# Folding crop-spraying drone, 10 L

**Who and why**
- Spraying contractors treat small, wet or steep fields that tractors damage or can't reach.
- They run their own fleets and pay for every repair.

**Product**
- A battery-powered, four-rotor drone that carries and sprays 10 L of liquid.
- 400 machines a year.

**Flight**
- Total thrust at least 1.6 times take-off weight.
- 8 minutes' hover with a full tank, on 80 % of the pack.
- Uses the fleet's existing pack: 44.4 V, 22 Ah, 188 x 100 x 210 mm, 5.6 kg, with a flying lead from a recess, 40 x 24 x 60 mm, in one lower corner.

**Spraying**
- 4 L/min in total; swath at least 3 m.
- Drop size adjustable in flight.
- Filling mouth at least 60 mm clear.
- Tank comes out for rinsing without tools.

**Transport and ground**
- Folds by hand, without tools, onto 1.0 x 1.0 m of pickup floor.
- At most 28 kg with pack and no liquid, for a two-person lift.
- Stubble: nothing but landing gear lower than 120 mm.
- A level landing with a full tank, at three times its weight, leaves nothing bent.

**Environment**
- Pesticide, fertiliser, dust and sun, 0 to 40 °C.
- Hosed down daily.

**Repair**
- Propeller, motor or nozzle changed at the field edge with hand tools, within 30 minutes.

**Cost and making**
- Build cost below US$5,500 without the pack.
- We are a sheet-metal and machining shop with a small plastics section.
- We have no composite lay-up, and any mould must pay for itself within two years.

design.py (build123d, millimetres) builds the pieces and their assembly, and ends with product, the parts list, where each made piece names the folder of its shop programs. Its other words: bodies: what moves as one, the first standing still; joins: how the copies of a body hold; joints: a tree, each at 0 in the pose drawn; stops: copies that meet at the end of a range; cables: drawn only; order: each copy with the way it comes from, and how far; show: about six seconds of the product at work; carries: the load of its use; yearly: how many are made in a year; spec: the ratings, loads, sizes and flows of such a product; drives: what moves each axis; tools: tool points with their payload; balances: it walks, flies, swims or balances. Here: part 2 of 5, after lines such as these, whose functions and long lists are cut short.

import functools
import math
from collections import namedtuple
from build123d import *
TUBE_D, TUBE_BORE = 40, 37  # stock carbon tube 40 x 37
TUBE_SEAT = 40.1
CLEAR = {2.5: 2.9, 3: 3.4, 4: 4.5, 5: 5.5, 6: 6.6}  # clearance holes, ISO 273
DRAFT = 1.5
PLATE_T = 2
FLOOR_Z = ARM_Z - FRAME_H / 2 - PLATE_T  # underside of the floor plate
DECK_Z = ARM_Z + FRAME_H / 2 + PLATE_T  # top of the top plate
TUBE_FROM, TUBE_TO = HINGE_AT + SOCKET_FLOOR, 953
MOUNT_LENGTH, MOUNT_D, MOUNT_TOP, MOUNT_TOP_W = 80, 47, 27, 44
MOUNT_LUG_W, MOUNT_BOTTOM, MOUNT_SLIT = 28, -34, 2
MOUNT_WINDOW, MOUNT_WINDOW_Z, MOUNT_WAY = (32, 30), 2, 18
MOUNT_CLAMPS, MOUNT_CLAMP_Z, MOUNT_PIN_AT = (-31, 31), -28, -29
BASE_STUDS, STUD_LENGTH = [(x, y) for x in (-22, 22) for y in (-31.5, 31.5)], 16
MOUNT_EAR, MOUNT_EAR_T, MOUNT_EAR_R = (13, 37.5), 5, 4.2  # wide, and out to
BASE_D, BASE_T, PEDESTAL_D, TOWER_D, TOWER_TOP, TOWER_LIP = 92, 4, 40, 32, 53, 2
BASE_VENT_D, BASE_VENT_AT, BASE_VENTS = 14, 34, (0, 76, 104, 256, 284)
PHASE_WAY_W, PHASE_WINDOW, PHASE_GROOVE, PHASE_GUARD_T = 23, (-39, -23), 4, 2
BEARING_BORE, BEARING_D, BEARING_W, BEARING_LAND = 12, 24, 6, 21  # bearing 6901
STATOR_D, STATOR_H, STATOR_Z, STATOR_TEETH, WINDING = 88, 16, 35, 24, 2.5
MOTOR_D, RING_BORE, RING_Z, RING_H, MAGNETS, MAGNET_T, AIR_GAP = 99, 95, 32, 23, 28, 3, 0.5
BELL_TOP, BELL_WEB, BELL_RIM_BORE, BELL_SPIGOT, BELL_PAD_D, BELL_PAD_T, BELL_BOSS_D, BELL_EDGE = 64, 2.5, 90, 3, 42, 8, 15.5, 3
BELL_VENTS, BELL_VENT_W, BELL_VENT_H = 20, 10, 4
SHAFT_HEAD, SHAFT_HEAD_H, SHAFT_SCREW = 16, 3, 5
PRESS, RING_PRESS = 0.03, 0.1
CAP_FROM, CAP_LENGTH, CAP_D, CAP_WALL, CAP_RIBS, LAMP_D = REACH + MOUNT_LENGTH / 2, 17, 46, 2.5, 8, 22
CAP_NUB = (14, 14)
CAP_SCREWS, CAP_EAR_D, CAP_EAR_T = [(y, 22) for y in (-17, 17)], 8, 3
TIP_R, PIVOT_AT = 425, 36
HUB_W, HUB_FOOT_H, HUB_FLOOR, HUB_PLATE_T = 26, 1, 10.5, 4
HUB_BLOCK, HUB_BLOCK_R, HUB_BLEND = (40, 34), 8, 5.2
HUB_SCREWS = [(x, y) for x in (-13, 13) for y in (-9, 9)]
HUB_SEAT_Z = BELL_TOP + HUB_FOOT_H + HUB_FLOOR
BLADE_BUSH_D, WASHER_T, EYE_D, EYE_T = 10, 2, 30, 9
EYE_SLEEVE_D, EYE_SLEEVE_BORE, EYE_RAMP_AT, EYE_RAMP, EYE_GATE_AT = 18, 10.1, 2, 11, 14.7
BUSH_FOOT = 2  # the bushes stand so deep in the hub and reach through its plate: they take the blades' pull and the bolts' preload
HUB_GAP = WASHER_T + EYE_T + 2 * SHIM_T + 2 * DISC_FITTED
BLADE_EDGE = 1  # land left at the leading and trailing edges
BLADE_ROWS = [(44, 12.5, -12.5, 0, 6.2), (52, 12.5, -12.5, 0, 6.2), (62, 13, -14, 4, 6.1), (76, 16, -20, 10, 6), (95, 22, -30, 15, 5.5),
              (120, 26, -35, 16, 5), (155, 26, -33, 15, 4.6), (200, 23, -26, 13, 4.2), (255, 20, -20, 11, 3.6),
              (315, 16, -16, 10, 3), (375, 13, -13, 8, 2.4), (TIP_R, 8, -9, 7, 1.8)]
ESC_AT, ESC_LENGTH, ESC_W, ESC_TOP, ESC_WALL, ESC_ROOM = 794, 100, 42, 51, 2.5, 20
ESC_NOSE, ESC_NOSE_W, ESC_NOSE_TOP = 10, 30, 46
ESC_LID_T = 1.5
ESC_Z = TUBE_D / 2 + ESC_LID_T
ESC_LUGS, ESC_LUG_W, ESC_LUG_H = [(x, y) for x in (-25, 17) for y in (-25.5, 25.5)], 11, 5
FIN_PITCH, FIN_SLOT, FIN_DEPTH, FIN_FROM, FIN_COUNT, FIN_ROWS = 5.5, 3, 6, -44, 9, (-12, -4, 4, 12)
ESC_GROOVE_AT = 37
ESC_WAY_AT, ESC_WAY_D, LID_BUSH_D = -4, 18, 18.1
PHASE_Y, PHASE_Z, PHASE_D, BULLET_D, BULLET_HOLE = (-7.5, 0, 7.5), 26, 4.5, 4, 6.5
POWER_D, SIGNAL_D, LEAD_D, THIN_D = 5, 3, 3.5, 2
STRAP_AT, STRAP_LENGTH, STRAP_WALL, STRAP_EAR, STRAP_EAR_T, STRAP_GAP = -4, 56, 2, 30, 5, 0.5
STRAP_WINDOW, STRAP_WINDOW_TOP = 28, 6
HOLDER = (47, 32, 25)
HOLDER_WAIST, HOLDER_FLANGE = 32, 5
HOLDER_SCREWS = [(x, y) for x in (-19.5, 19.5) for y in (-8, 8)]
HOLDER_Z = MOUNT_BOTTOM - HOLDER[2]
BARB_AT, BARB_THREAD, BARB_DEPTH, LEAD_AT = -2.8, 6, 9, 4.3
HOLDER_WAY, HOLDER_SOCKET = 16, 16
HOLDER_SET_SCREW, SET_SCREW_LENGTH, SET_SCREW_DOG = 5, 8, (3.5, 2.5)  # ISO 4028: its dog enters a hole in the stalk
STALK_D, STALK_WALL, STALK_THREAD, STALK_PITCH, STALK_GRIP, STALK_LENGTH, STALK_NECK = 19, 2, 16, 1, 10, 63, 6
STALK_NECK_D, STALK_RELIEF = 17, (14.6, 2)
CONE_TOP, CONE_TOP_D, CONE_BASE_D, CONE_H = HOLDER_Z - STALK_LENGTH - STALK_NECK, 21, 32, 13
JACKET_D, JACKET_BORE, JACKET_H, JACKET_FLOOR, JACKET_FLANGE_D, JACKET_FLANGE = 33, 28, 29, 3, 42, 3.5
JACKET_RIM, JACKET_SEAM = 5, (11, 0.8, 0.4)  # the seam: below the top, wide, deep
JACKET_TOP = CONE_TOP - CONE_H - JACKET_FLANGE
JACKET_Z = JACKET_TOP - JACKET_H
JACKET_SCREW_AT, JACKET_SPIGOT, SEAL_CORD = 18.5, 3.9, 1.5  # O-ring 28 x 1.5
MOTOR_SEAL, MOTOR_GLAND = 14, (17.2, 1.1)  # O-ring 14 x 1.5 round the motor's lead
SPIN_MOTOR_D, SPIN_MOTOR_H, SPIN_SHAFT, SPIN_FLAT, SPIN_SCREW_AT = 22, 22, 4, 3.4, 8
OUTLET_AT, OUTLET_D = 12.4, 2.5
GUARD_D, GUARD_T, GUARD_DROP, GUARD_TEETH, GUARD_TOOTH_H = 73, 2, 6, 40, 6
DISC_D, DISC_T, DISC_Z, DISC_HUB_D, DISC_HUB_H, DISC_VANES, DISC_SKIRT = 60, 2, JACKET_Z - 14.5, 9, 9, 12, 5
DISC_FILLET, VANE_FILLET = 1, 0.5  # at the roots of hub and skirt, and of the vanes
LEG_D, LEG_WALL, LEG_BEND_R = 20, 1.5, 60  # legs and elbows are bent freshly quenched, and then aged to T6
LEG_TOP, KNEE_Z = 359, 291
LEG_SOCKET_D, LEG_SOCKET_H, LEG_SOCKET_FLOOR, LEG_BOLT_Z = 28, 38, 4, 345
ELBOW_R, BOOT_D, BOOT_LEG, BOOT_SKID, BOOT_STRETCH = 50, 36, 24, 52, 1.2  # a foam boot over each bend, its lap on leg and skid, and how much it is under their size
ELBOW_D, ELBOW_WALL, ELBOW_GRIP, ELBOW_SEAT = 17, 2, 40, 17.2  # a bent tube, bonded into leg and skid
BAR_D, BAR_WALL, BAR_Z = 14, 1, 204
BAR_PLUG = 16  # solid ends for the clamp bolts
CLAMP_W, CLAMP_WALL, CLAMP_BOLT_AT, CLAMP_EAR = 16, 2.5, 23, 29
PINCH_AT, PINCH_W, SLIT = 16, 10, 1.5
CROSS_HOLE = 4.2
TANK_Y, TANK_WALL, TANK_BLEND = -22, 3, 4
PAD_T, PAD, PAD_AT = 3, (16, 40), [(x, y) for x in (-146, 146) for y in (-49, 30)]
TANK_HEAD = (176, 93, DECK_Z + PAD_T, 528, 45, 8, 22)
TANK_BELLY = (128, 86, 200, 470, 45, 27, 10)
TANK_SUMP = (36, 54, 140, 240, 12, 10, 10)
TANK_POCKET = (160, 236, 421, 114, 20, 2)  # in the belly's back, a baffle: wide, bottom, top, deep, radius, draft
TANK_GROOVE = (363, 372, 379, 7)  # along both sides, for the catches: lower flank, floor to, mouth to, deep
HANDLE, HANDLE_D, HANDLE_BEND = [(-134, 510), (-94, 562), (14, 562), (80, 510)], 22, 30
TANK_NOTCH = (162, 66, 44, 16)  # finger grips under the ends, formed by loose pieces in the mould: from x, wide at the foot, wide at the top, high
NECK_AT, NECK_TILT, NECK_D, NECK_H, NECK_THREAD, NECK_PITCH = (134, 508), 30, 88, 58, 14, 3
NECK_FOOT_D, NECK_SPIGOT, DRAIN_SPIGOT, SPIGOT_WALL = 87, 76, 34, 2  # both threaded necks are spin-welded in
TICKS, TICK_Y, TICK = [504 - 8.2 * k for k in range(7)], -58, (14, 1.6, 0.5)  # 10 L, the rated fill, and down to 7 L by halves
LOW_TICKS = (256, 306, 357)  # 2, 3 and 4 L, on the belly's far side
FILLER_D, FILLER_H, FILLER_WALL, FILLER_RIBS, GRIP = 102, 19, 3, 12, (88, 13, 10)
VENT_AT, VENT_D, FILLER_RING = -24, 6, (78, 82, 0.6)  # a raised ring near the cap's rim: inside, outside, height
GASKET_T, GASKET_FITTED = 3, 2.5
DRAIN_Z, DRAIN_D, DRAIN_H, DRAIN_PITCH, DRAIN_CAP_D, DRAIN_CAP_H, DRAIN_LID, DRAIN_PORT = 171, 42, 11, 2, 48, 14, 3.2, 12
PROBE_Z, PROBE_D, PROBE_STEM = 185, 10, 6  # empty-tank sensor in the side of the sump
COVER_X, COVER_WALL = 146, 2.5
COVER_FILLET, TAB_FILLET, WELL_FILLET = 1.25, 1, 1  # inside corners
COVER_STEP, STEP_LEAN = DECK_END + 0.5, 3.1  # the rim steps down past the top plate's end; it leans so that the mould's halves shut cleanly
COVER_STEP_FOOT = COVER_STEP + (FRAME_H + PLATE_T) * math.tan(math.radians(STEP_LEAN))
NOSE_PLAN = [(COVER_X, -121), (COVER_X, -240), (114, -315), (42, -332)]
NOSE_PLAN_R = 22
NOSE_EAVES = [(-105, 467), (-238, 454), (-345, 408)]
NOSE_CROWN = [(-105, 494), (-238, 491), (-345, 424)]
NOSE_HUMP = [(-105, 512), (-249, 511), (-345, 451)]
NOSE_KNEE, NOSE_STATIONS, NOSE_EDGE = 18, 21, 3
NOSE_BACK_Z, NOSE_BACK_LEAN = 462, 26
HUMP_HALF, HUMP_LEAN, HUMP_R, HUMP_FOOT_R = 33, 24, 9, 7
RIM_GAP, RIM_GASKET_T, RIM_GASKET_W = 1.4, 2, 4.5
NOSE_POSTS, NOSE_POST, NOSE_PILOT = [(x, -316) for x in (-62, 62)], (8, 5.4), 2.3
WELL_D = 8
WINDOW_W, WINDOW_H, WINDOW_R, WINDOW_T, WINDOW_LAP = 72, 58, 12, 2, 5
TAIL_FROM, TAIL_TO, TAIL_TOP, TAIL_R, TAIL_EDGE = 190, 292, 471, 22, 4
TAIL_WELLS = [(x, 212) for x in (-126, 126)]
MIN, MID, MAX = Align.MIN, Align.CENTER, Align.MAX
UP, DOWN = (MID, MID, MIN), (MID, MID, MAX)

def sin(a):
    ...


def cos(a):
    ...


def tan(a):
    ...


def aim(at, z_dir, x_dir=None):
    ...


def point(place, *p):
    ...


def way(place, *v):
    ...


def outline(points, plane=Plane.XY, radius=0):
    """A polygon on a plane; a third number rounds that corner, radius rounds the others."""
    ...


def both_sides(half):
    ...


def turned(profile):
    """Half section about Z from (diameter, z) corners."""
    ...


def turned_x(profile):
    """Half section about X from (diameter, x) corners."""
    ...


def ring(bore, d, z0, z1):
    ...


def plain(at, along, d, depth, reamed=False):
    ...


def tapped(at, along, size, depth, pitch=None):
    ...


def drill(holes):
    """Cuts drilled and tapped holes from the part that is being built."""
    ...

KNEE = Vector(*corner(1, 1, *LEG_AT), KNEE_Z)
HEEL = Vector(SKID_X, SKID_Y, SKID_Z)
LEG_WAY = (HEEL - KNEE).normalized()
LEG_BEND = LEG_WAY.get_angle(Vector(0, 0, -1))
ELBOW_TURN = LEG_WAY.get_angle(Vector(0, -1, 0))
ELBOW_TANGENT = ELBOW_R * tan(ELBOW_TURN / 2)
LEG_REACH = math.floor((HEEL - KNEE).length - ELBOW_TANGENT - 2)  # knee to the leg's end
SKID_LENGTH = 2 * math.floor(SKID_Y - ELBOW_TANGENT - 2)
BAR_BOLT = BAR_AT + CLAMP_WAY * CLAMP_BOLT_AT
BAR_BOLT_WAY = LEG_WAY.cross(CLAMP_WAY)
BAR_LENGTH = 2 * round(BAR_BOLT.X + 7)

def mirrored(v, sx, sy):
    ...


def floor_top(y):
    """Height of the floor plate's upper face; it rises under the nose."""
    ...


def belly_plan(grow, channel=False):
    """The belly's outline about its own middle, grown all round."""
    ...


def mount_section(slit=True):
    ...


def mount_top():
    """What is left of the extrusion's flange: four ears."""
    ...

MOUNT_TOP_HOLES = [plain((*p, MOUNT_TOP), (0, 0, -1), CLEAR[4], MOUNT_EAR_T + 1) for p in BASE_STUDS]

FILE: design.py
MOUNT_BOTTOM_HOLES = [tapped((*p, MOUNT_BOTTOM), (0, 0, 1), 3, 7) for p in HOLDER_SCREWS]
MOUNT_END_HOLES = [tapped((MOUNT_LENGTH / 2, *p), (-1, 0, 0), 3, 7) for p in CAP_SCREWS]
MOUNT_SIDE_HOLES = ([tapped((x, -MOUNT_LUG_W / 2, MOUNT_CLAMP_Z), (0, 1, 0), 4, MOUNT_LUG_W + 2) for x in MOUNT_CLAMPS]
                    + [plain((x, -MOUNT_LUG_W / 2, MOUNT_CLAMP_Z), (0, 1, 0), CLEAR[4], MOUNT_LUG_W / 2 - 0.5) for x in MOUNT_CLAMPS]
                    + [tapped((MOUNT_PIN_AT, -MOUNT_D / 2, 0), (0, 1, 0), 4, 6)])


def make_motor_mount():
    with BuildPart() as mount:
        extrude(mount_section(), MOUNT_LENGTH / 2, both=True)
        with BuildSketch(Plane.XY.offset(MOUNT_TOP)):
            Rectangle(MOUNT_LENGTH, 2 * MOUNT_EAR[1])
            add(mount_top(), mode=Mode.SUBTRACT)
        extrude(amount=-MOUNT_EAR_T, mode=Mode.SUBTRACT)
        with BuildSketch(Plane.XY.offset(MOUNT_TOP)):
            with Locations((PHASE_WINDOW[1], 0)):
                RectangleRounded(MOUNT_LENGTH / 2, PHASE_WAY_W, MOUNT_EAR_R, align=(MAX, MID))
        extrude(amount=-PHASE_GROOVE, mode=Mode.SUBTRACT)
        with BuildSketch(Plane.XZ):
            with Locations((0, MOUNT_WINDOW_Z)):
                RectangleRounded(*MOUNT_WINDOW, 6.5)
        extrude(amount=MOUNT_D, both=True, mode=Mode.SUBTRACT)
        Cylinder(MOUNT_WAY / 2, 2 * MOUNT_D, mode=Mode.SUBTRACT)
        drill(MOUNT_TOP_HOLES + MOUNT_BOTTOM_HOLES + MOUNT_END_HOLES + MOUNT_SIDE_HOLES)
    return mount.part


BASE_TOP = MOUNT_TOP + BASE_T
UPPER_BEARING_Z = TOWER_TOP - TOWER_LIP - BEARING_W
BASE_OUTSIDE = [(TOWER_D + PRESS - 1, TOWER_TOP), (TOWER_D + PRESS, TOWER_TOP - 1), (TOWER_D + PRESS, STATOR_Z), (PEDESTAL_D, STATOR_Z), (PEDESTAL_D, BASE_TOP), (BASE_D, BASE_TOP), (BASE_D, MOUNT_TOP)]
BASE_BORE = [(BEARING_D + 1, MOUNT_TOP), (BEARING_D, MOUNT_TOP + 0.5), (BEARING_D, TOWER_TOP - TOWER_LIP), (BEARING_LAND, TOWER_TOP - TOWER_LIP), (BEARING_LAND, TOWER_TOP)]
BASE_HOLES = ([plain((*p, BASE_TOP), (0, 0, -1), 4, BASE_T + 1) for p in BASE_STUDS]
              + [plain((BASE_VENT_AT * cos(a), BASE_VENT_AT * sin(a), BASE_TOP), (0, 0, -1), BASE_VENT_D, BASE_T + 1) for a in BASE_VENTS])


def make_motor_base():
    with BuildPart() as base:
        revolve(turned(BASE_OUTSIDE + BASE_BORE), Axis.Z)
        drill(BASE_HOLES)
        with BuildSketch(Plane.XY.offset(MOUNT_TOP)):  # window for the phase leads, and their channel under the rim
            with Locations((PHASE_WINDOW[1], 0)):
                RectangleRounded(PHASE_WINDOW[1] - PHASE_WINDOW[0], PHASE_WAY_W, MOUNT_EAR_R, align=(MAX, MID))
        extrude(amount=BASE_T, mode=Mode.SUBTRACT)
        with Locations((sum(PHASE_WINDOW) / 2, 0, MOUNT_TOP)):
            Box(BASE_D / 2, PHASE_WAY_W, BASE_T - PHASE_GUARD_T, align=(MAX, MID, MIN), mode=Mode.SUBTRACT)
    return base.part


SPACER_Z = MOUNT_TOP + BEARING_W
SPACER_OUTSIDE = [(BEARING_D - 0.8, UPPER_BEARING_Z), (BEARING_D - 0.2, UPPER_BEARING_Z - 0.3), (BEARING_D - 0.2, SPACER_Z)]
SPACER_BORE = [(BEARING_LAND, UPPER_BEARING_Z), (BEARING_LAND, SPACER_Z)]


def make_bearing_spacer():
    with BuildPart() as spacer:
        revolve(turned(SPACER_OUTSIDE + SPACER_BORE[::-1]), Axis.Z)
    return spacer.part


# Between the inner rings, so that the shaft's screw clamps them solid; its collar keeps it central until the shaft is in
SHAFT_SPACER_BORE, SHAFT_SPACER_COLLAR, SHAFT_SPACER_END = BEARING_BORE + 0.1, BEARING_LAND - 0.6, 3
SHAFT_SPACER_OUTSIDE = [(BELL_BOSS_D, UPPER_BEARING_Z), (BELL_BOSS_D, UPPER_BEARING_Z - SHAFT_SPACER_END), (SHAFT_SPACER_COLLAR, UPPER_BEARING_Z - SHAFT_SPACER_END),
                        (SHAFT_SPACER_COLLAR, SPACER_Z + SHAFT_SPACER_END), (BELL_BOSS_D, SPACER_Z + SHAFT_SPACER_END), (BELL_BOSS_D, SPACER_Z)]


def make_shaft_spacer():
    with BuildPart() as spacer:
        revolve(turned([(SHAFT_SPACER_BORE, UPPER_BEARING_Z), *SHAFT_SPACER_OUTSIDE, (SHAFT_SPACER_BORE, SPACER_Z)]), Axis.Z)
    return spacer.part


RING_TOP = RING_Z + RING_H
BELL_FOOT = UPPER_BEARING_Z + BEARING_W
BELL_RIM_Z = RING_TOP - BELL_SPIGOT
BELL_OUTSIDE = [(RING_BORE + RING_PRESS - 1, BELL_RIM_Z), (RING_BORE + RING_PRESS, BELL_RIM_Z + 0.5), (RING_BORE + RING_PRESS, RING_TOP), (MOTOR_D, RING_TOP), (MOTOR_D, BELL_TOP - BELL_EDGE), (MOTOR_D - 2 * BELL_EDGE, BELL_TOP)]
BELL_INSIDE = [(BEARING_BORE, BELL_TOP), (BEARING_BORE, BELL_FOOT), (BELL_BOSS_D, BELL_FOOT), (BELL_BOSS_D, BELL_TOP - BELL_PAD_T), (BELL_PAD_D, BELL_TOP - BELL_PAD_T),
               (BELL_PAD_D, BELL_TOP - BELL_WEB), (BELL_RIM_BORE, BELL_TOP - BELL_WEB), (BELL_RIM_BORE, BELL_RIM_Z)]
BELL_HOLES = [tapped((*p, BELL_TOP - BELL_PAD_T), (0, 0, 1), 4, BELL_PAD_T + 2) for p in HUB_SCREWS]


def make_motor_bell():
    with BuildPart() as bell:
        revolve(turned(BELL_OUTSIDE + BELL_INSIDE), Axis.Z)
        with Locations((0, 0, RING_TOP + BELL_VENT_H)), PolarLocations(RING_BORE / 2, BELL_VENTS):
            Box(12, BELL_VENT_W, 10, align=DOWN, mode=Mode.SUBTRACT)
        drill(BELL_HOLES)
    return bell.part


SHAFT_END = MOUNT_TOP + 0.2
SHAFT_PROFILE = [(BEARING_BORE - 1, SHAFT_END), (BEARING_BORE, SHAFT_END + 0.5), (BEARING_BORE, BELL_FOOT + 1), (BEARING_BORE + PRESS, BELL_FOOT + 1.5), (BEARING_BORE + PRESS, BELL_TOP),
                 (SHAFT_HEAD - 0.05, BELL_TOP), (SHAFT_HEAD - 0.05, BELL_TOP + SHAFT_HEAD_H - 0.5), (SHAFT_HEAD - 1, BELL_TOP + SHAFT_HEAD_H)]
SHAFT_HOLE = tapped((0, 0, SHAFT_END), (0, 0, 1), SHAFT_SCREW, 11)


def make_motor_shaft():
    with BuildPart() as shaft:
        revolve(turned([(0, SHAFT_END), *SHAFT_PROFILE, (0, BELL_TOP + SHAFT_HEAD_H)]), Axis.Z)
        drill([SHAFT_HOLE])
    return shaft.part


CAP_SEAT = TUBE_TO - CAP_FROM + 0.5
CAP_EARS = [(-z, y) for y, z in CAP_SCREWS]
CAP_ROOM = [(TUBE_SEAT + 0.3, 0), (TUBE_SEAT, CAP_SEAT), (TUBE_BORE, CAP_SEAT), (TUBE_BORE - 4, CAP_LENGTH - CAP_WALL)]


def make_end_cap():
    with BuildPart() as cap:
        revolve(turned([(0, 0), (CAP_D, 0), (CAP_D - 0.6, CAP_SEAT + 1), (CAP_D - 8, CAP_LENGTH), (0, CAP_LENGTH)]), Axis.Z)
        with BuildSketch():
            with PolarLocations(CAP_D / 2 - 2, CAP_RIBS, start_angle=180 / CAP_RIBS):
                Rectangle(6, 2.6)
        extrude(amount=CAP_LENGTH - 4, taper=1)
        with BuildSketch():  # bumper under the tube's end
            with Locations((CAP_D / 2 + CAP_NUB[0] / 2 - 1.5, 0)):
                RectangleRounded(CAP_NUB[0] + 3, CAP_NUB[1], 3)
        extrude(amount=CAP_SEAT + 2, taper=DRAFT)
        with BuildSketch():
            with Locations((CAP_D / 2 + CAP_NUB[0] / 2 - 1, 0)):
                RectangleRounded(CAP_NUB[0] - 3, CAP_NUB[1] - 5, 1)
        extrude(amount=CAP_SEAT, taper=DRAFT, mode=Mode.SUBTRACT)
        with BuildSketch():  # ears for the screws into the motor mount
            for ear in CAP_EARS:
                SlotCenterPoint(Vector(ear) * 0.75, ear, CAP_EAR_D)
            with Locations(CAP_EARS):
                Circle(CLEAR[3] / 2, mode=Mode.SUBTRACT)
        extrude(amount=CAP_EAR_T)
        revolve(turned([(0, 0), *CAP_ROOM, (LAMP_D + 0.2, CAP_LENGTH - CAP_WALL), (LAMP_D + 0.1, CAP_LENGTH), (0, CAP_LENGTH)]), Axis.Z, mode=Mode.SUBTRACT)
    return cap.part


# ================================================================ propeller
HUB_TOP = HUB_SEAT_Z + HUB_GAP
PIVOTS = [(-PIVOT_AT, 0), (PIVOT_AT, 0)]
HUB_HOLES = ([plain((*p, HUB_TOP), (0, 0, -1), CLEAR[4], HUB_TOP - BELL_TOP + 1) for p in HUB_SCREWS]
             + [tapped((*p, HUB_SEAT_Z), (0, 0, -1), 6, HUB_FLOOR + 2) for p in PIVOTS])
HUB_COUNTERBORE = 8


def make_propeller_hub():
    with BuildPart() as hub:
        with BuildSketch(Plane.XY.offset(BELL_TOP + HUB_FOOT_H)) as floor:
            SlotCenterToCenter(2 * PIVOT_AT, HUB_W)
            RectangleRounded(*HUB_BLOCK, HUB_BLOCK_R)
            fillet([v for v in floor.vertices() if abs(v.X) < HUB_BLOCK[0] / 2 and abs(abs(v.Y) - HUB_W / 2) < 0.01], HUB_BLEND)
        extrude(amount=HUB_FLOOR)
        with BuildSketch(Plane.XY.offset(BELL_TOP)):
            RectangleRounded(*HUB_BLOCK, HUB_BLOCK_R)
        extrude(amount=HUB_TOP - BELL_TOP)
        with Locations((0, 0, BELL_TOP)):
            Cylinder(SHAFT_HEAD / 2, HUB_TOP - BELL_TOP, align=UP, mode=Mode.SUBTRACT)  # pilot on the shaft's head
        with Locations([(*p, HUB_SEAT_Z) for p in HUB_SCREWS]):
            Cylinder(HUB_COUNTERBORE / 2, HUB_GAP, align=UP, mode=Mode.SUBTRACT)
        with Locations([(*p, HUB_SEAT_Z) for p in PIVOTS]):
            Cylinder(BLADE_BUSH_D / 2, BUSH_FOOT, align=DOWN, mode=Mode.SUBTRACT)
        drill(HUB_HOLES)
    return hub.part


def hub_plate_blank():
    with BuildSketch() as shape:
        SlotCenterToCenter(2 * PIVOT_AT, HUB_W)
    return shape.sketch


HUB_PLATE_HOLES = [plain((*p, HUB_PLATE_T), (0, 0, -1), BLADE_BUSH_D, HUB_PLATE_T + 1, reamed=True) for p in PIVOTS]


def make_hub_plate():
    with BuildPart() as plate:
        extrude(hub_plate_blank(), HUB_PLATE_T)
        drill(HUB_PLATE_HOLES)
    return plate.part


BLADE_BUSH_TOP, BLADE_BUSH_FIT, BLADE_BUSH_BORE = HUB_GAP + HUB_PLATE_T, BLADE_BUSH_D - 0.04, 6.1
BLADE_BUSH_OUTSIDE = [(BLADE_BUSH_FIT - 0.6, BLADE_BUSH_TOP), (BLADE_BUSH_FIT, BLADE_BUSH_TOP - 0.3), (BLADE_BUSH_FIT, -BUSH_FOOT)]


def make_blade_bush():
    with BuildPart() as bush:
        revolve(turned([(BLADE_BUSH_BORE, BLADE_BUSH_TOP), *BLADE_BUSH_OUTSIDE, (BLADE_BUSH_BORE, -BUSH_FOOT)]), Axis.Z)
    return bush.part


def make_blade_sleeve():
    with BuildPart() as sleeve:
        Cylinder(EYE_SLEEVE_D / 2, EYE_T)
        Cylinder(EYE_SLEEVE_BORE / 2, EYE_T, mode=Mode.SUBTRACT)
    return sleeve.part


def blade_section(radius, lead, trail, pitch, thick):
    """A cambered aerofoil across the blade; the leading edge is toward +Y."""
    def skin(side):
        stations = ((0, 0), (0.06, 0.58), (0.17, 0.9), (0.33, 1), (0.55, 0.83), (0.78, 0.47), (1, 0))
        camber = (lead - trail) * pitch / 400
        return [Vector(radius - PIVOT_AT, y := lead + (trail - lead) * s, y * tan(pitch) + camber * 4 * s * (1 - s) + side * (BLADE_EDGE + (thick - BLADE_EDGE) * full) / 2) for s, full in stations]
    top, bottom = skin(1), skin(-1)
    steps = [0, 0.1, 0.22, 0.38, 0.58, 0.79, 1]
    return Face(Wire([Edge.make_spline(top, parameters=steps), Edge.make_line(top[-1], bottom[-1]), Edge.make_spline(bottom, parameters=steps), Edge.make_line(bottom[0], top[0])]))


@functools.cache
def make_blade_ccw():
    """Blades are weighed and paired within 0.2 g, and each rotor is balanced with its pair."""
    with BuildPart() as blade:
        half = [(0, EYE_T / 2), (EYE_D - 0.4, EYE_T / 2), (EYE_D, 1.5)]
        revolve(turned(half + [(d, -z) for d, z in half[::-1]]), Axis.Z)
        for side in (1, -1):  # the eye runs down into the neck
            split(bisect_by=Plane((EYE_RAMP_AT, 0, side * EYE_T / 2), z_dir=(sin(EYE_RAMP), 0, side * cos(EYE_RAMP))), keep=Keep.BOTTOM)
        split(bisect_by=Plane((-EYE_GATE_AT, 0, 0), z_dir=(1, 0, 0)))  # a flat for the gate
        loft([blade_section(*row) for row in BLADE_ROWS])
        Cylinder(EYE_SLEEVE_D / 2, EYE_T, mode=Mode.SUBTRACT)
    return blade.part


def make_blade_cw():
    with BuildPart() as blade:
        mirror(make_blade_ccw(), Plane.XZ)
    return blade.part


# ================================================================ rotor controller
ESC_ROOM_R = 4.5


def esc_foot():
    with BuildSketch() as shape:
        add(esc_plan())
        with Locations(ESC_LUGS):
            RectangleRounded(ESC_LUG_W, 9, 3)
        with Locations([(x, 0) for x, y in ESC_LUGS if y > 0]):
            Rectangle(ESC_LUG_W, ESC_W + 8)
        fillet([v for v in shape.vertices() if abs(abs(v.Y) - ESC_W / 2) < 0.01 and abs(v.X) < ESC_LENGTH / 3], 3.2)
    return shape.sketch


def esc_plan():
    half, nose = ESC_LENGTH / 2, ESC_LENGTH / 2 + ESC_NOSE
    side = [(-half, ESC_W / 2, 2), (half, ESC_W / 2, 2), (half, ESC_NOSE_W / 2, 3.2), (nose, ESC_NOSE_W / 2, 2)]
    return outline([(x, -y, r) for x, y, r in side] + side[::-1])


ESC_HOLES = [plain((*p, ESC_Z), (0, 0, 1), CLEAR[3], ESC_LUG_H + 1) for p in ESC_LUGS]
PHASE_HOLES = [plain((ESC_LENGTH / 2 + ESC_NOSE, y, PHASE_Z), (-1, 0, 0), BULLET_HOLE, ESC_NOSE + ESC_WALL + 2) for y in PHASE_Y]
FIN_SLOTS = [FIN_FROM + k * FIN_PITCH for k in range(FIN_COUNT)]


def make_controller_case():
    with BuildPart() as case:
        extrude(Pos(0, 0, ESC_Z) * esc_plan(), ESC_TOP - ESC_Z, dir=(0, 0, 1))
        extrude(Pos(0, 0, ESC_Z) * esc_foot(), ESC_LUG_H, dir=(0, 0, 1))
        with Locations((ESC_LENGTH / 2, 0, ESC_NOSE_TOP)):
            Box(2 * ESC_NOSE, ESC_W, ESC_TOP, align=(MIN, MID, MIN), mode=Mode.SUBTRACT)
        with BuildSketch(Plane.XY.offset(ESC_Z)):
            RectangleRounded(ESC_LENGTH - 2 * ESC_WALL, ESC_W - 2 * ESC_WALL, ESC_ROOM_R)
        extrude(amount=ESC_ROOM, mode=Mode.SUBTRACT)
        with BuildSketch(Plane.XY.offset(ESC_TOP)):  # pin fins
            with Locations([(x, 0) for x in FIN_SLOTS + [ESC_GROOVE_AT]]):
                Rectangle(FIN_SLOT, ESC_W)
            with Locations([((FIN_SLOTS[0] + FIN_SLOTS[-1]) / 2, y) for y in FIN_ROWS]):
                Rectangle(FIN_SLOTS[-1] - FIN_SLOTS[0], FIN_SLOT)
        extrude(amount=-FIN_DEPTH, mode=Mode.SUBTRACT)
        drill(ESC_HOLES + PHASE_HOLES)
    return case.part


def controller_lid_blank():
    with BuildSketch() as shape:
        add(esc_foot())
        with Locations(ESC_LUGS):
            Circle(CLEAR[3] / 2, mode=Mode.SUBTRACT)
        with Locations((ESC_WAY_AT, 0)):
            Circle(ESC_WAY_D / 2, mode=Mode.SUBTRACT)
    return shape.sketch


def make_controller_lid():
    with BuildPart() as lid:
        extrude(controller_lid_blank(), ESC_LID_T)
    return lid.part


STRAP_TOP = TUBE_D / 2 - STRAP_GAP
STRAP_HOLES = [tapped((x - STRAP_AT, y, STRAP_TOP), (0, 0, -1), 3, STRAP_EAR_T + 1) for x, y in ESC_LUGS]


def strap_section():
    inner, outer = TUBE_D / 2, TUBE_D / 2 + STRAP_WALL
    with BuildSketch(Plane.YZ) as shape:
        Circle(outer)
        add(outline(both_sides([(outer, 0), (outer, STRAP_TOP - STRAP_EAR_T, 1), (STRAP_EAR, STRAP_TOP - STRAP_EAR_T), (STRAP_EAR, STRAP_TOP)])))
        Circle(inner, mode=Mode.SUBTRACT)
        Rectangle(2 * inner, TUBE_D, align=(MID, MIN), mode=Mode.SUBTRACT)
    return shape.sketch


def make_controller_strap():
    with BuildPart() as strap:
        extrude(strap_section(), STRAP_LENGTH / 2, both=True)
        with BuildSketch(Plane.XZ):
            with Locations((0, STRAP_WINDOW_TOP)):
                RectangleRounded(STRAP_WINDOW, TUBE_D + 4, 8, align=(MID, MAX))
        extrude(amount=STRAP_EAR, both=True, mode=Mode.SUBTRACT)
        drill(STRAP_HOLES)
    return strap.part


# ================================================================ nozzle
HOLDER_TOP_HOLES = [plain((*p, MOUNT_BOTTOM), (0, 0, -1), CLEAR[3], HOLDER[2] + 1) for p in HOLDER_SCREWS] + [plain((0, 0, MOUNT_BOTTOM), (0, 0, -1), HOLDER_WAY, HOLDER[2] + 1)]
HOLDER_SEAT = STALK_D + 0.15
HOLDER_SET_HOLE = tapped((0, HOLDER[1] / 2, HOLDER_Z + HOLDER_SOCKET / 2), (0, -1, 0), HOLDER_SET_SCREW, 9)


def make_nozzle_holder():
    with BuildPart() as holder:
        with BuildSketch(Plane.XY.offset(HOLDER_Z)):
            RectangleRounded(HOLDER[0], HOLDER[1], 3)
        extrude(amount=HOLDER[2])
        with BuildSketch(Plane.XZ):
            with Locations([(s * (HOLDER_WAIST / 2 + 10), HOLDER_Z + HOLDER[2] / 2) for s in (1, -1)]):
                RectangleRounded(20, HOLDER[2] - 2 * HOLDER_FLANGE, 4.5)
        extrude(amount=HOLDER[1], both=True, mode=Mode.SUBTRACT)
        drill([*HOLDER_TOP_HOLES, HOLDER_SET_HOLE])
        with Locations((0, 0, HOLDER_Z)):
            Cylinder(HOLDER_SEAT / 2, HOLDER_SOCKET, align=UP, mode=Mode.SUBTRACT)
    return holder.part


STALK_TOP, STALK_FOOT = HOLDER_Z + HOLDER_SOCKET, CONE_TOP + STALK_NECK
STALK_HOLES = [tapped((0, 0, STALK_FOOT), (0, 0, 1), STALK_THREAD, STALK_GRIP + 2, STALK_PITCH), plain((0, STALK_D / 2, HOLDER_SET_HOLE.at[2]), (0, -1, 0), SET_SCREW_DOG[0] + 0.1, STALK_WALL + 1)]


def make_nozzle_stalk():
    with BuildPart() as stalk:
        with BuildSketch(Plane.XY.offset(STALK_FOOT)):
            Circle(STALK_D / 2)
            Circle(STALK_D / 2 - STALK_WALL, mode=Mode.SUBTRACT)
        extrude(amount=STALK_TOP - STALK_FOOT)
        drill(STALK_HOLES)
    return stalk.part


CONE_TIP, CONE_END = STALK_FOOT + STALK_GRIP, JACKET_TOP - JACKET_SPIGOT
CONE_UPPER = [(STALK_THREAD - 1.4, CONE_TIP), (STALK_THREAD, CONE_TIP - 0.7), (STALK_THREAD, STALK_FOOT), (STALK_NECK_D, STALK_FOOT), (STALK_NECK_D, CONE_TOP),
              (CONE_TOP_D, CONE_TOP), (CONE_BASE_D, CONE_TOP - CONE_H + 2.5), (CONE_BASE_D, CONE_TOP - CONE_H), (JACKET_FLANGE_D, CONE_TOP - CONE_H)]
CONE_LOWER = [(JACKET_BORE - 0.8, CONE_END), (JACKET_BORE - 0.1, CONE_END + 0.4), (JACKET_BORE - 0.1, JACKET_TOP), (JACKET_FLANGE_D, JACKET_TOP)]
JACKET_SCREWS = [(JACKET_SCREW_AT * cos(a), JACKET_SCREW_AT * sin(a)) for a in (60, 180, 300)]
# The liquid runs aslant from the barb to the gap round the motor; the lead has a dry hole of its own.
CONE_PORT = tapped((BARB_AT, 0, CONE_TIP), (0, 0, -1), BARB_THREAD, BARB_DEPTH)
CONE_SLANT = Vector(BARB_AT + OUTLET_AT, 0, CONE_TIP - CONE_PORT.depth - CONE_END)
CONE_HOLES = ([plain((*p, CONE_TOP - CONE_H), (0, 0, -1), CLEAR[2.5], JACKET_FLANGE + 1) for p in JACKET_SCREWS]
              + [CONE_PORT, plain((LEAD_AT, 0, CONE_TIP), (0, 0, -1), LEAD_D + 0.1, CONE_TIP - CONE_END + 1),
                 plain((-OUTLET_AT, 0, CONE_END), tuple(CONE_SLANT.normalized()), OUTLET_D, round(CONE_SLANT.length))])


def make_nozzle_cone():
    with BuildPart() as cone:
        revolve(turned([(0, CONE_TIP), *CONE_UPPER, *CONE_LOWER[::-1], (0, CONE_END)]), Axis.Z)
        add(ring(STALK_RELIEF[0], STALK_D, STALK_FOOT, STALK_FOOT + STALK_RELIEF[1]), mode=Mode.SUBTRACT)
        add(ring(0, MOTOR_GLAND[0], CONE_END, CONE_END + MOTOR_GLAND[1]), mode=Mode.SUBTRACT)
        drill(CONE_HOLES)
    return cone.part


SEAL_SEAT = (JACKET_BORE + 2 * SEAL_CORD + 1, 1.2)

JACKET_OUTSIDE = [(JACKET_D - 1, JACKET_Z), (JACKET_D, JACKET_Z + 0.5), (JACKET_D, JACKET_TOP - JACKET_RIM), (JACKET_FLANGE_D, JACKET_TOP - JACKET_RIM), (JACKET_FLANGE_D, JACKET_TOP)]
JACKET_INSIDE = [(SEAL_SEAT[0], JACKET_TOP), (SEAL_SEAT[0], JACKET_TOP - SEAL_SEAT[1]), (JACKET_BORE, JACKET_TOP - SEAL_SEAT[1]), (JACKET_BORE, JACKET_Z + JACKET_FLOOR), (10, JACKET_Z + JACKET_FLOOR), (10, JACKET_Z)]
SPIN_SCREWS, OUTLETS = [(x, 0) for x in (-SPIN_SCREW_AT, SPIN_SCREW_AT)], [(0, y) for y in (-OUTLET_AT, OUTLET_AT)]
JACKET_HOLES = ([tapped((*p, JACKET_TOP), (0, 0, -1), 2.5, JACKET_RIM + 1) for p in JACKET_SCREWS]
                + [plain((*p, JACKET_Z), (0, 0, 1), d, JACKET_FLOOR + 0.5) for places, d in ((SPIN_SCREWS, CLEAR[2.5]), (OUTLETS, OUTLET_D)) for p in places])


def make_nozzle_jacket():
    below, wide, deep = JACKET_SEAM
    with BuildPart() as jacket:
        revolve(turned(JACKET_OUTSIDE + JACKET_INSIDE), Axis.Z)
        add(ring(JACKET_D - 2 * deep, JACKET_FLANGE_D, JACKET_TOP - below - wide, JACKET_TOP - below), mode=Mode.SUBTRACT)
        drill(JACKET_HOLES)
    return jacket.part


def make_nozzle_guard():
    rim = GUARD_D - 2 * GUARD_T
    with BuildPart() as guard:
        revolve(turned([(SPIN_SHAFT + 2, 0), (JACKET_D + 6, 0), (GUARD_D - 5, -2.5), (GUARD_D, 1.5 - GUARD_DROP), (GUARD_D, -GUARD_DROP), (rim - 2, -GUARD_DROP), (GUARD_D - 8, -2.5 - GUARD_T), (JACKET_D + 6, -GUARD_T), (SPIN_SHAFT + 2, -GUARD_T)]), Axis.Z)
        with BuildSketch(Plane.XY.offset(-GUARD_DROP)):
            with PolarLocations(GUARD_D / 2 - 1.5, GUARD_TEETH):
                Rectangle(2.6, 2.8)
        extrude(amount=-GUARD_TOOTH_H, taper=3)
        for places, d in ((SPIN_SCREWS, CLEAR[2.5]), (OUTLETS, OUTLET_D + 0.5)):
            with Locations(places):
                Cylinder(d / 2, 3 * GUARD_T, mode=Mode.SUBTRACT)
    return guard.part


def make_spray_disc():
    with BuildPart() as disc:
        revolve(turned([(0, 0), (DISC_D - 9, 0), (DISC_D - 8.5, -DISC_SKIRT), (DISC_D - 5.5, -DISC_SKIRT), (DISC_D - 5, 0), (DISC_D, 0), (DISC_D, DISC_T - 0.5), (DISC_D - 1, DISC_T), (DISC_HUB_D, DISC_T), (DISC_HUB_D - 0.4, DISC_HUB_H), (0, DISC_HUB_H)]), Axis.Z)
        fillet([e for e in disc.edges().filter_by(GeomType.CIRCLE).filter_by_position(Axis.Z, 0, DISC_T) if e.radius < DISC_D / 2 - 1], DISC_FILLET)
        with BuildSketch(Plane.XY.offset(DISC_T)):
            with PolarLocations(DISC_D / 2 - 9, DISC_VANES):
                Rectangle(14, 1.4)
        extrude(amount=3, taper=2)
        fillet(disc.edges(Select.LAST).group_by(Axis.Z)[0], VANE_FILLET)
        with BuildSketch():  # takes the flat on the motor's shaft
            Circle(SPIN_SHAFT / 2 + 0.03)
            with Locations((SPIN_FLAT - SPIN_SHAFT / 2 + 0.03, 0)):
                Rectangle(SPIN_SHAFT, SPIN_SHAFT, align=(MIN, MID), mode=Mode.SUBTRACT)
        extrude(amount=DISC_HUB_H, mode=Mode.SUBTRACT)
    return disc.part


# ================================================================ landing gear
LEG_SOCKET_OUTSIDE = [(LEG_SOCKET_D - 2, -LEG_SOCKET_H), (LEG_SOCKET_D, 1 - LEG_SOCKET_H), (LEG_SOCKET_D, 0)]
LEG_SOCKET_BORE = [(LEG_D + 1.1, -LEG_SOCKET_H), (LEG_D + 0.1, 0.5 - LEG_SOCKET_H), (LEG_D + 0.1, LEG_TOP - FLOOR_Z), (LEG_D - 4, LEG_TOP - FLOOR_Z), (LEG_D - 4, -LEG_SOCKET_FLOOR), (CLEAR[6], -LEG_SOCKET_FLOOR), (CLEAR[6], 0)]
LEG_SOCKET_HOLES = [plain((0, LEG_SOCKET_D / 2, LEG_BOLT_Z - FLOOR_Z), (0, -1, 0), CROSS_HOLE, LEG_SOCKET_D + 1)]


def make_leg_socket():
    with BuildPart() as socket:
        revolve(turned(LEG_SOCKET_OUTSIDE + LEG_SOCKET_BORE[::-1]), Axis.Z)
        drill(LEG_SOCKET_HOLES)
    return socket.part


def leg_frame(sx, sy):
    """Origin at the knee; the leg splays toward X."""
    return aim(mirrored(KNEE, sx, sy), (0, 0, 1), (sx * LEG_WAY.X, sy * LEG_WAY.Y, 0))


def elbow_frame(sx, sy):
    """Origin at the centre of the bend; the skid leaves along X, below the origin."""
    skid, leg = Vector(0, -sy, 0), -mirrored(LEG_WAY, sx, sy)
    normal = skid.cross(leg).normalized()
    return aim(mirrored(HEEL, sx, sy) + skid * ELBOW_TANGENT + normal.cross(skid) * ELBOW_R, normal, skid)


LEG_ALONG = Vector(sin(LEG_BEND), 0, -cos(LEG_BEND))


LEG_HOLES = [plain((0, LEG_D / 2, LEG_BOLT_Z - KNEE_Z), (0, -1, 0), CROSS_HOLE, LEG_D + 1), plain(tuple(LEG_ALONG * LEG_REACH), tuple(-LEG_ALONG), ELBOW_SEAT, ELBOW_GRIP)]


def make_leg():
    with BuildPart() as tube:
        with BuildLine() as path:
            FilletPolyline((0, 0, LEG_TOP - KNEE_Z), (0, 0, 0), LEG_ALONG * LEG_REACH, radius=LEG_BEND_R)
        with BuildSketch(Plane.XY.offset(LEG_TOP - KNEE_Z)):
            Circle(LEG_D / 2)
            Circle(LEG_D / 2 - LEG_WALL, mode=Mode.SUBTRACT)
        sweep(path=path.wire())
        drill(LEG_HOLES)
    return tube.part


SKID_HOLES = [plain((0, s * SKID_LENGTH / 2, 0), (0, -s, 0), ELBOW_SEAT, ELBOW_GRIP) for s in (1, -1)]


def make_skid():
    with BuildPart() as skid:
        with BuildSketch(Plane.XZ):
            Circle(LEG_D / 2)
            Circle(LEG_D / 2 - LEG_WALL, mode=Mode.SUBTRACT)
        extrude(amount=SKID_LENGTH / 2, both=True)
        drill(SKID_HOLES)
    return skid.part


# The elbow's two mouths, for skid and leg: origin where the bend ends, X outward along the tube.
ELBOW_MOUTHS = [Pos(0, -ELBOW_R, 0), Rot(0, 0, -ELBOW_TURN) * Pos(0, -ELBOW_R, 0) * Rot(0, 0, 180)]


def round_the_bend(d, bore, ends):
    """A tube round the elbow's bend, with a turned end at each mouth."""
    with BuildPart() as tube:
        with BuildSketch(Plane.YZ):
            with Locations((-ELBOW_R, 0)):
                Circle(d / 2)
                Circle(bore / 2, mode=Mode.SUBTRACT)
        revolve(axis=Axis((0, 0, 0), (0, 0, -1)), revolution_arc=ELBOW_TURN)
        for mouth, end in zip(ELBOW_MOUTHS, ends):
            revolve(mouth * turned_x([(d, 0), *end, (bore, 0)]), Axis(mouth.position, way(mouth, 1, 0, 0)))
    return tube.part


def make_elbow():
    bore = ELBOW_D - 2 * ELBOW_WALL
    return round_the_bend(ELBOW_D, bore, [[(ELBOW_D, ELBOW_GRIP), (bore, ELBOW_GRIP)]] * 2)


def make_boot():
    """It is stretched over elbow, skid and leg."""
    lap = LEG_D - BOOT_STRETCH
    return round_the_bend(BOOT_D, ELBOW_D - BOOT_STRETCH, [[(BOOT_D, n - 1.5), (BOOT_D - 3, n), (lap, n), (lap, 2)] for n in (BOOT_SKID, BOOT_LEG)])


BAR_HOLES = [plain(tuple(Vector(s * BAR_BOLT.X, 0, 0) + BAR_BOLT_WAY * BAR_D / 2), tuple(-BAR_BOLT_WAY), CROSS_HOLE, BAR_D + 1) for s in (1, -1)]


def make_crossbar():
    with BuildPart() as bar:
        with BuildSketch(Plane.YZ):
            Circle(BAR_D / 2)
            Circle(BAR_D / 2 - BAR_WALL, mode=Mode.SUBTRACT)
        extrude(amount=BAR_LENGTH / 2, both=True)
        drill(BAR_HOLES)
    return bar.part


BAR_PLUG_D = BAR_D - 2 * BAR_WALL - 0.2
BAR_PLUG_OUTSIDE = [(BAR_PLUG_D - 1, BAR_PLUG), (BAR_PLUG_D, BAR_PLUG - 0.5), (BAR_PLUG_D, 0)]
BAR_PLUG_HOLES = [plain((BAR_PLUG_D / 2, 0, BAR_LENGTH / 2 - BAR_BOLT.X), (-1, 0, 0), CROSS_HOLE, BAR_D)]


def make_bar_plug():
    with BuildPart() as plug:
        revolve(turned([(0, BAR_PLUG), *BAR_PLUG_OUTSIDE, (0, 0)]), Axis.Z)
        drill(BAR_PLUG_HOLES)
    return plug.part


CLAMP_HALF = BAR_D / 2 + 0.1 + CLAMP_WALL
CLAMP_HOLES = [plain((CLAMP_BOLT_AT, CLAMP_HALF, 0), (0, -1, 0), CROSS_HOLE, 2 * CLAMP_HALF + 1),
               tapped((-PINCH_AT, PINCH_W / 2, 0), (0, -1, 0), 3, PINCH_W + 1), plain((-PINCH_AT, PINCH_W / 2, 0), (0, -1, 0), CLEAR[3], (PINCH_W - SLIT) / 2 + 0.3)]


def clamp_section():
    """A slit collar for the leg, with a fork for the crossbar."""
    with BuildSketch() as shape:
        Circle(LEG_D / 2 + CLAMP_WALL)
        Rectangle(CLAMP_EAR, 2 * CLAMP_HALF, align=(MIN, MID))
        Rectangle(PINCH_AT + 4, PINCH_W, align=(MAX, MID))
        fillet([v for v in shape.vertices() if -PINCH_AT < v.X < CLAMP_BOLT_AT], 3.2)
        Circle(LEG_D / 2 + 0.03, mode=Mode.SUBTRACT)
        Rectangle(CLAMP_EAR, SLIT, align=(MAX, MID), mode=Mode.SUBTRACT)
        with Locations((LEG_D / 2 + CLAMP_WALL, 0)):
            RectangleRounded(CLAMP_EAR, 2 * (CLAMP_HALF - CLAMP_WALL), 3.2, align=(MIN, MID), mode=Mode.SUBTRACT)
    return shape.sketch


def make_leg_clamp():
    with BuildPart() as clamp:
        extrude(clamp_section(), CLAMP_W / 2, both=True)
        drill(CLAMP_HOLES)
    return clamp.part


# ================================================================ tank (Y from its own middle)
NECK = aim((NECK_AT[0], 0, NECK_AT[1]), (sin(NECK_TILT), 0, cos(NECK_TILT)), (cos(NECK_TILT), 0, -sin(NECK_TILT)))
NECK_SEAT = NECK_H - NECK_THREAD
DRAIN = aim((0, -TANK_SUMP[1], DRAIN_Z), (0, -1, 0), (1, 0, 0))


def tank_lobe(half_w, half_d, bottom, top, plan_r, bottom_r, top_r, inset, plan=None):
    with BuildPart() as lobe:
        with BuildSketch(Plane.XY.offset(bottom + inset)):
            if plan:
                add(plan)
            else:
                RectangleRounded(2 * (half_w - inset), 2 * (half_d - inset), plan_r - inset)
        extrude(amount=top - bottom - 2 * inset)
        fillet(lobe.edges().group_by(Axis.Z)[0], bottom_r - inset)
        fillet(lobe.edges().group_by(Axis.Z)[-1], top_r - inset)
    return lobe.part


def tank_pocket(inset):
    wide, bottom, top, deep, r, draft = TANK_POCKET
    with BuildPart() as pocket:
        with BuildSketch(Plane.XZ.offset(-TANK_HEAD[1])):
            with Locations((0, (bottom + top) / 2)):
                RectangleRounded(wide + 2 * inset, top - bottom + 2 * inset, r + inset)
        extrude(amount=deep + inset + TANK_HEAD[1] - TANK_BELLY[1], taper=draft)
        fillet(pocket.edges().group_by(Axis.Y)[0], r / 2 + inset)
    return pocket.part


def tank_groove(side, inset):
    low, floor_to, mouth_to, deep = TANK_GROOVE
    x = TANK_BELLY[0] - deep - inset
    rise = inset * tan(math.degrees(math.atan2(deep, mouth_to - floor_to)) / 2)
    flank = [(x, low - inset, 1 + inset), (x + 2 * deep, low - inset), (x + 2 * deep, 2 * mouth_to - floor_to + rise), (x, floor_to + rise, 3 + inset)]
    with BuildPart() as groove:
        extrude(outline([(side * p[0], *p[1:]) for p in flank], Plane.XZ), TANK_BELLY[1], both=True)
    return groove.part


def tank_handle(inset):
    with BuildPart() as handle:
        with BuildLine() as grip:
            FilletPolyline(*[(x, 0, z) for x, z in HANDLE], radius=HANDLE_BEND)
        with BuildSketch(Plane(grip.wire() @ 0, z_dir=grip.wire() % 0)):
            Circle(HANDLE_D / 2 - inset)
        sweep(path=grip.wire())
    return handle.part


def tank_notch(side, inset):
    x, foot, top, high = TANK_NOTCH
    with BuildPart() as notch:
        flanks = both_sides([(foot / 2 + 1.2 * inset, TANK_HEAD[2] - 1), (top / 2 + 0.55 * inset, TANK_HEAD[2] + high + inset, 5 + inset)])
        extrude(outline(flanks, Plane.YZ.offset(side * (x - inset))), TANK_HEAD[4], dir=(side, 0, 0))
        fillet(notch.edges().group_by(Axis.X)[0 if side > 0 else -1].sort_by(Axis.Z)[1:], 2 + inset)
    return notch.part


def tank_spout(inset):
    with BuildPart() as spout:
        with Locations(NECK * Pos(0, 0, NECK_SEAT - inset)):
            Cylinder(NECK_FOOT_D / 2 - inset, NECK_SEAT + 16 - inset, align=DOWN)
    return spout.part


@functools.cache
def tank_body(inset=0):
    """The tank's outside, or with an inset the room in it."""
    with BuildPart() as tank:
        add(tank_lobe(*TANK_HEAD, inset))
        for lobe in (tank_lobe(*TANK_BELLY, inset, belly_plan(-inset, channel=True)), tank_lobe(*TANK_SUMP, inset), tank_handle(inset), tank_spout(inset)):
            add(lobe)
            fillet(tank.edges(Select.NEW), TANK_BLEND + inset)
        add(tank_pocket(inset), mode=Mode.SUBTRACT)
        fillet(tank.edges(Select.NEW), 2 * TANK_WALL - inset)
        add([cut(side, inset) for cut in (tank_notch, tank_groove) for side in (1, -1)], mode=Mode.SUBTRACT)
    return tank.part


def tank_ticks():
    with BuildPart() as ticks:
        with BuildSketch(Plane.XY.offset(TICKS[0])):
            with Locations((TANK_HEAD[0] - TANK_HEAD[4], TANK_HEAD[4] - TANK_HEAD[1])):
                Circle(TANK_HEAD[4] + 1)
                Circle(TANK_HEAD[4] - TICK[2], mode=Mode.SUBTRACT)
            with Locations((TANK_HEAD[0], TICK_Y - TICK[0] / 2)):
                Rectangle(TANK_HEAD[4], TICK[0], mode=Mode.INTERSECT)
        extrude(amount=TICK[1])
    with BuildPart() as low:
        with Locations([(TICK[2] - TANK_BELLY[0], -TICK[0], z) for z in LOW_TICKS]):
            Box(1, 2 * TICK[0], TICK[1], align=(MAX, MID, MIN))
    return [*(Pos(0, 0, z - TICKS[0]) * ticks.part for z in TICKS), *low.solids()]


TANK_HOLES = [plain(tuple(point(mouth, 0, 0, seat)), tuple(way(mouth, 0, 0, -1)), d, 2 * TANK_WALL) for mouth, d, seat in ((NECK, NECK_SPIGOT, NECK_SEAT), (DRAIN, DRAIN_SPIGOT, 0))]
PROBE_HOLE = plain((TANK_SUMP[0], 0, PROBE_Z), (-1, 0, 0), PROBE_D, 2 * TANK_WALL)


def make_tank():
    with BuildPart() as tank:
        add(tank_body())
        add(tank_body(TANK_WALL), mode=Mode.SUBTRACT)
        add(tank_ticks(), mode=Mode.SUBTRACT)
        drill([*TANK_HOLES, PROBE_HOLE])
    return tank.part


def neck_profile(d, pitch, length, spigot):
    """A threaded ring from its mouth inward, and its spigot; the origin is the face that is welded."""
    return [(d - 1.4 * pitch, length), (d, length - 0.7 * pitch), (d, 0)], [(spigot - 1, -TANK_WALL), (spigot, 0.5 - TANK_WALL), (spigot, 0), (d, 0)]


FILLER_NECK, OUTLET_NECK = (NECK_D, NECK_PITCH, NECK_THREAD, NECK_SPIGOT), (DRAIN_D, DRAIN_PITCH, DRAIN_H, DRAIN_SPIGOT)


def threaded_neck(d, pitch, length, spigot):
    ring, foot = neck_profile(d, pitch, length, spigot)
    bore = spigot - 2 * SPIGOT_WALL
    with BuildPart() as neck:
        revolve(turned([(bore, length), *ring, *foot[-2::-1], (bore, -TANK_WALL)]), Axis.Z)
    return neck.part


def make_filler_neck():
    return threaded_neck(*FILLER_NECK)


def make_outlet_neck():
    return threaded_neck(*OUTLET_NECK)


FILLER_SKIRT = FILLER_WALL - FILLER_H  # the caps' origin is the face that presses the gasket


def make_filler_cap():
    with BuildPart() as cap:
        revolve(turned([(0, 0), (NECK_D, 0), (NECK_D, FILLER_SKIRT + 3), (FILLER_D - 5, FILLER_SKIRT + 2), (FILLER_D - 4.5, FILLER_SKIRT), (FILLER_D + 1, FILLER_SKIRT), (FILLER_D, FILLER_SKIRT + 5),
                        (NECK_D + 7, FILLER_SKIRT + 6), (NECK_D + 6, FILLER_WALL - 1), (NECK_D + 3, FILLER_WALL), (0, FILLER_WALL)]), Axis.Z)
        with BuildSketch(Plane.XY.offset(FILLER_SKIRT + 4)):
            with PolarLocations(NECK_D / 2 + 4.2, FILLER_RIBS, start_angle=180 / FILLER_RIBS):
                Rectangle(4.4, 3)
        extrude(amount=FILLER_H - 6, taper=2)
        add(ring(*FILLER_RING[:2], FILLER_WALL, FILLER_WALL + FILLER_RING[2]))
        with BuildSketch(Plane.XY.offset(FILLER_WALL)):  # hollow grip bar
            RectangleRounded(GRIP[1], GRIP[0], 3)
        extrude(amount=GRIP[2], taper=6)
        with BuildSketch():
            RectangleRounded(GRIP[1] - 4.5, GRIP[0] - 5, 2)
        extrude(amount=GRIP[2] + 0.5, taper=6, mode=Mode.SUBTRACT)
        with Locations((VENT_AT, 0, FILLER_WALL), (-VENT_AT, 0, FILLER_WALL)):
            Cone(13, 12, 1, align=UP)
        with Locations((VENT_AT, 0, FILLER_WALL)):
            Cylinder(VENT_D / 2, 3 * FILLER_WALL, mode=Mode.SUBTRACT)
    return cap.part


def make_outlet_cap():
    skirt = DRAIN_LID - DRAIN_CAP_H
    with BuildPart() as cap:
        revolve(turned([(DRAIN_PORT + 0.2, 0), (DRAIN_D, 0), (DRAIN_D, skirt), (DRAIN_CAP_D, skirt), (DRAIN_CAP_D - 0.6, DRAIN_LID - 1), (DRAIN_CAP_D - 2.6, DRAIN_LID), (DRAIN_PORT + 0.2, DRAIN_LID)]), Axis.Z)
        with BuildSketch(Plane.XY.offset(skirt)):
            with PolarLocations(DRAIN_CAP_D / 2, 6):
                Rectangle(4, 2.4)
        extrude(amount=DRAIN_CAP_H - 2, taper=1)
    return cap.part


def gasket_blank(d):
    with BuildSketch() as shape:
        Circle(d / 2 + 0.1)
        Circle(d / 2 - 5.3, mode=Mode.SUBTRACT)
    return shape.sketch


def make_filler_gasket():
    with BuildPart() as gasket:
        extrude(gasket_blank(NECK_D), GASKET_T)
    return gasket.part


def make_outlet_gasket():
    with BuildPart() as gasket:
        extrude(gasket_blank(DRAIN_D), GASKET_T)
    return gasket.part


def pad_blank(size):
    with BuildSketch() as shape:
        RectangleRounded(*size, 3)
    return shape.sketch


def make_tank_pad():
    with BuildPart() as pad:
        extrude(pad_blank(PAD), PAD_T)
    return pad.part


# ================================================================ covers
COVER_FOOT = FLOOR_Z + PLATE_T
NOSE_OUTLINE = both_sides([(*p, r) for p, r in zip(NOSE_PLAN, (8, 30, NOSE_PLAN_R, NOSE_PLAN_R))])[::-1]
TAIL_OUTLINE = both_sides([(COVER_X, TAIL_FROM, 6), (COVER_X, TAIL_TO, TAIL_R)])


def under_cover(sy, lift=0):
    """All that lies under a cover's rim: it follows the floor plate, and steps up on the top plate."""
    rim = [(0, DECK_Z), (sy * COVER_STEP, DECK_Z), (sy * COVER_STEP_FOOT, floor_top(sy * COVER_STEP_FOOT)), (sy * 420, floor_top(sy * 420)), (sy * 420, 300), (0, 300)]
    with BuildPart() as under:
        extrude(outline([(y, z + lift) for y, z in rim], Plane.YZ), 2 * COVER_X, both=True)
    return under.part


def cover_walls(plan, inset):
    with BuildPart() as walls:
        with BuildSketch(Plane.XY.offset(COVER_FOOT - 2)):
            add(outline(plan))
            if inset:
                offset(amount=-inset)
        extrude(amount=170, taper=1)
    return walls.part


def window_frame(sy):
    """Origin at the foot of a cover's window, Z outward."""
    y = NOSE_PLAN[-1][1] if sy < 0 else TAIL_TO
    z = floor_top(y) + 0.5
    return aim((0, y - sy * (z - COVER_FOOT + 2) * tan(1), z), (0, sy * cos(1), sin(1)), (-sy, 0, 0))


def window_way(sy):
    """The opening behind a window; it runs out through the rim."""
    half, top = WINDOW_W / 2 - WINDOW_LAP, WINDOW_H - WINDOW_LAP
    with BuildPart() as opening:
        extrude(window_frame(sy) * Pos(0, 0, -6) * outline(both_sides([(half + 1.5, -12), (half - 1.5, top - WINDOW_LAP), (half - 1.5 - WINDOW_LAP, top)])), 70, dir=(0, sy, 0))
    return opening.part


def well(x, y, inset):
    """A screw well from the roof down to the top plate."""
    with BuildPart() as shaft:
        with Locations((x, y, DECK_Z + COVER_WALL - inset)):
            Cone(WELL_D / 2 + inset * 0.8, WELL_D / 2 + inset * 0.8 + 90 * tan(1), 90, align=UP)
        if not inset:
            fillet(shaft.edges().group_by(Axis.Z)[0], WELL_FILLET)
    return shaft.part


def roof_height(side_view, y, inset):
    """Height of a side view with its knee rounded, less a wall."""
    (y0, z0), (y1, z1), (y2, z2) = side_view
    rear, front = (z0 - z1) / (y0 - y1), (z1 - z2) / (y1 - y2)
    share = min(max((y1 + NOSE_KNEE - y) / (2 * NOSE_KNEE), 0), 1)
    past = max(NOSE_KNEE * share ** 2, y1 - y)
    return z1 + rear * (y - y1) - (front - rear) * past - inset * math.hypot(1, rear + (front - rear) * share)


def nose_section(y, inset):
    """An arched roof with a rounded hump along its middle."""
    eaves, crown, hump = (roof_height(view, y, inset) for view in (NOSE_EAVES, NOSE_CROWN, NOSE_HUMP))
    edge, half = COVER_X + 4, HUMP_HALF - inset * tan(45 - HUMP_LEAN / 2)
    with BuildSketch(Plane.XZ.offset(-y)) as shape:
        with BuildLine():
            ThreePointArc((edge, eaves), (0, crown), (-edge, eaves))
            Polyline((-edge, eaves), (-edge, FLOOR_Z - 10), (edge, FLOOR_Z - 10), (edge, eaves))
        make_face()
        Polygon(*both_sides([(half + (hump - eaves) * tan(HUMP_LEAN), eaves), (half, hump)]), align=None)
        fillet(shape.vertices().sort_by(Axis.Y)[-4:-2], HUMP_FOOT_R + inset)
        fillet(shape.vertices().sort_by(Axis.Y)[-2:], HUMP_R - inset)
    return shape.sketch


@functools.cache
def nose_body(inset=0):
    rear, front = NOSE_EAVES[0][0], NOSE_EAVES[-1][0]
    back = Plane((0, NOSE_PLAN[0][1], NOSE_BACK_Z), z_dir=(0, cos(NOSE_BACK_LEAN), sin(NOSE_BACK_LEAN)))
    with BuildPart() as nose:
        loft([nose_section(rear + (front - rear) * k / (NOSE_STATIONS - 1), inset) for k in range(NOSE_STATIONS)])
        add(cover_walls(NOSE_OUTLINE, inset), mode=Mode.INTERSECT)
        split(bisect_by=back.offset(-inset), keep=Keep.BOTTOM)
        roof = [edge for face in nose.faces().filter_by(GeomType.BSPLINE) for edge in face.edges()]
        fillet([edge for edge in roof if roof.count(edge) == 1], COVER_FILLET if inset else NOSE_EDGE)
    return nose.part


@functools.cache
def tail_body(inset=0):
    with BuildPart() as tail:
        add(cover_walls(TAIL_OUTLINE, inset))
        split(bisect_by=Plane.XY.offset(TAIL_TOP - inset), keep=Keep.BOTTOM)
        fillet(tail.edges().group_by(Axis.Z)[-1], TAIL_EDGE - inset)
    return tail.part


def nose_posts():
    """Posts that hang from the roof and stand on the floor plate's flange."""
    with BuildPart() as posts:
        with BuildSketch(Plane.XY.offset(floor_top(NOSE_POSTS[0][1]) - 2)):
            with Locations([(x, y + 1) for x, y in NOSE_POSTS]):
                SlotOverall(*NOSE_POST, rotation=90)
        extrude(amount=60, taper=-0.6)
    return posts.part


def cover_feet(sy):
    return nose_posts() if sy < 0 else [well(*p, COVER_WALL) for p in TAIL_WELLS]


@functools.cache
def cover_room(sy):
    with BuildPart() as room:
        add(nose_body(COVER_WALL) if sy < 0 else tail_body(COVER_WALL))
        add(cover_feet(sy), mode=Mode.SUBTRACT)
        fillet([edge for edge in room.edges(Select.NEW) if edge.bounding_box().min.Z > DECK_Z + 1], COVER_FILLET)  # where they meet the roof
    return room.part


def under_rim(sy):
    """The gasket's gap under the rim; posts and wells go on down to the plates."""
    with BuildPart() as under:
        add(under_cover(sy, RIM_GAP))
        add(cover_feet(sy), mode=Mode.SUBTRACT)
        add(under_cover(sy))
    return under.part
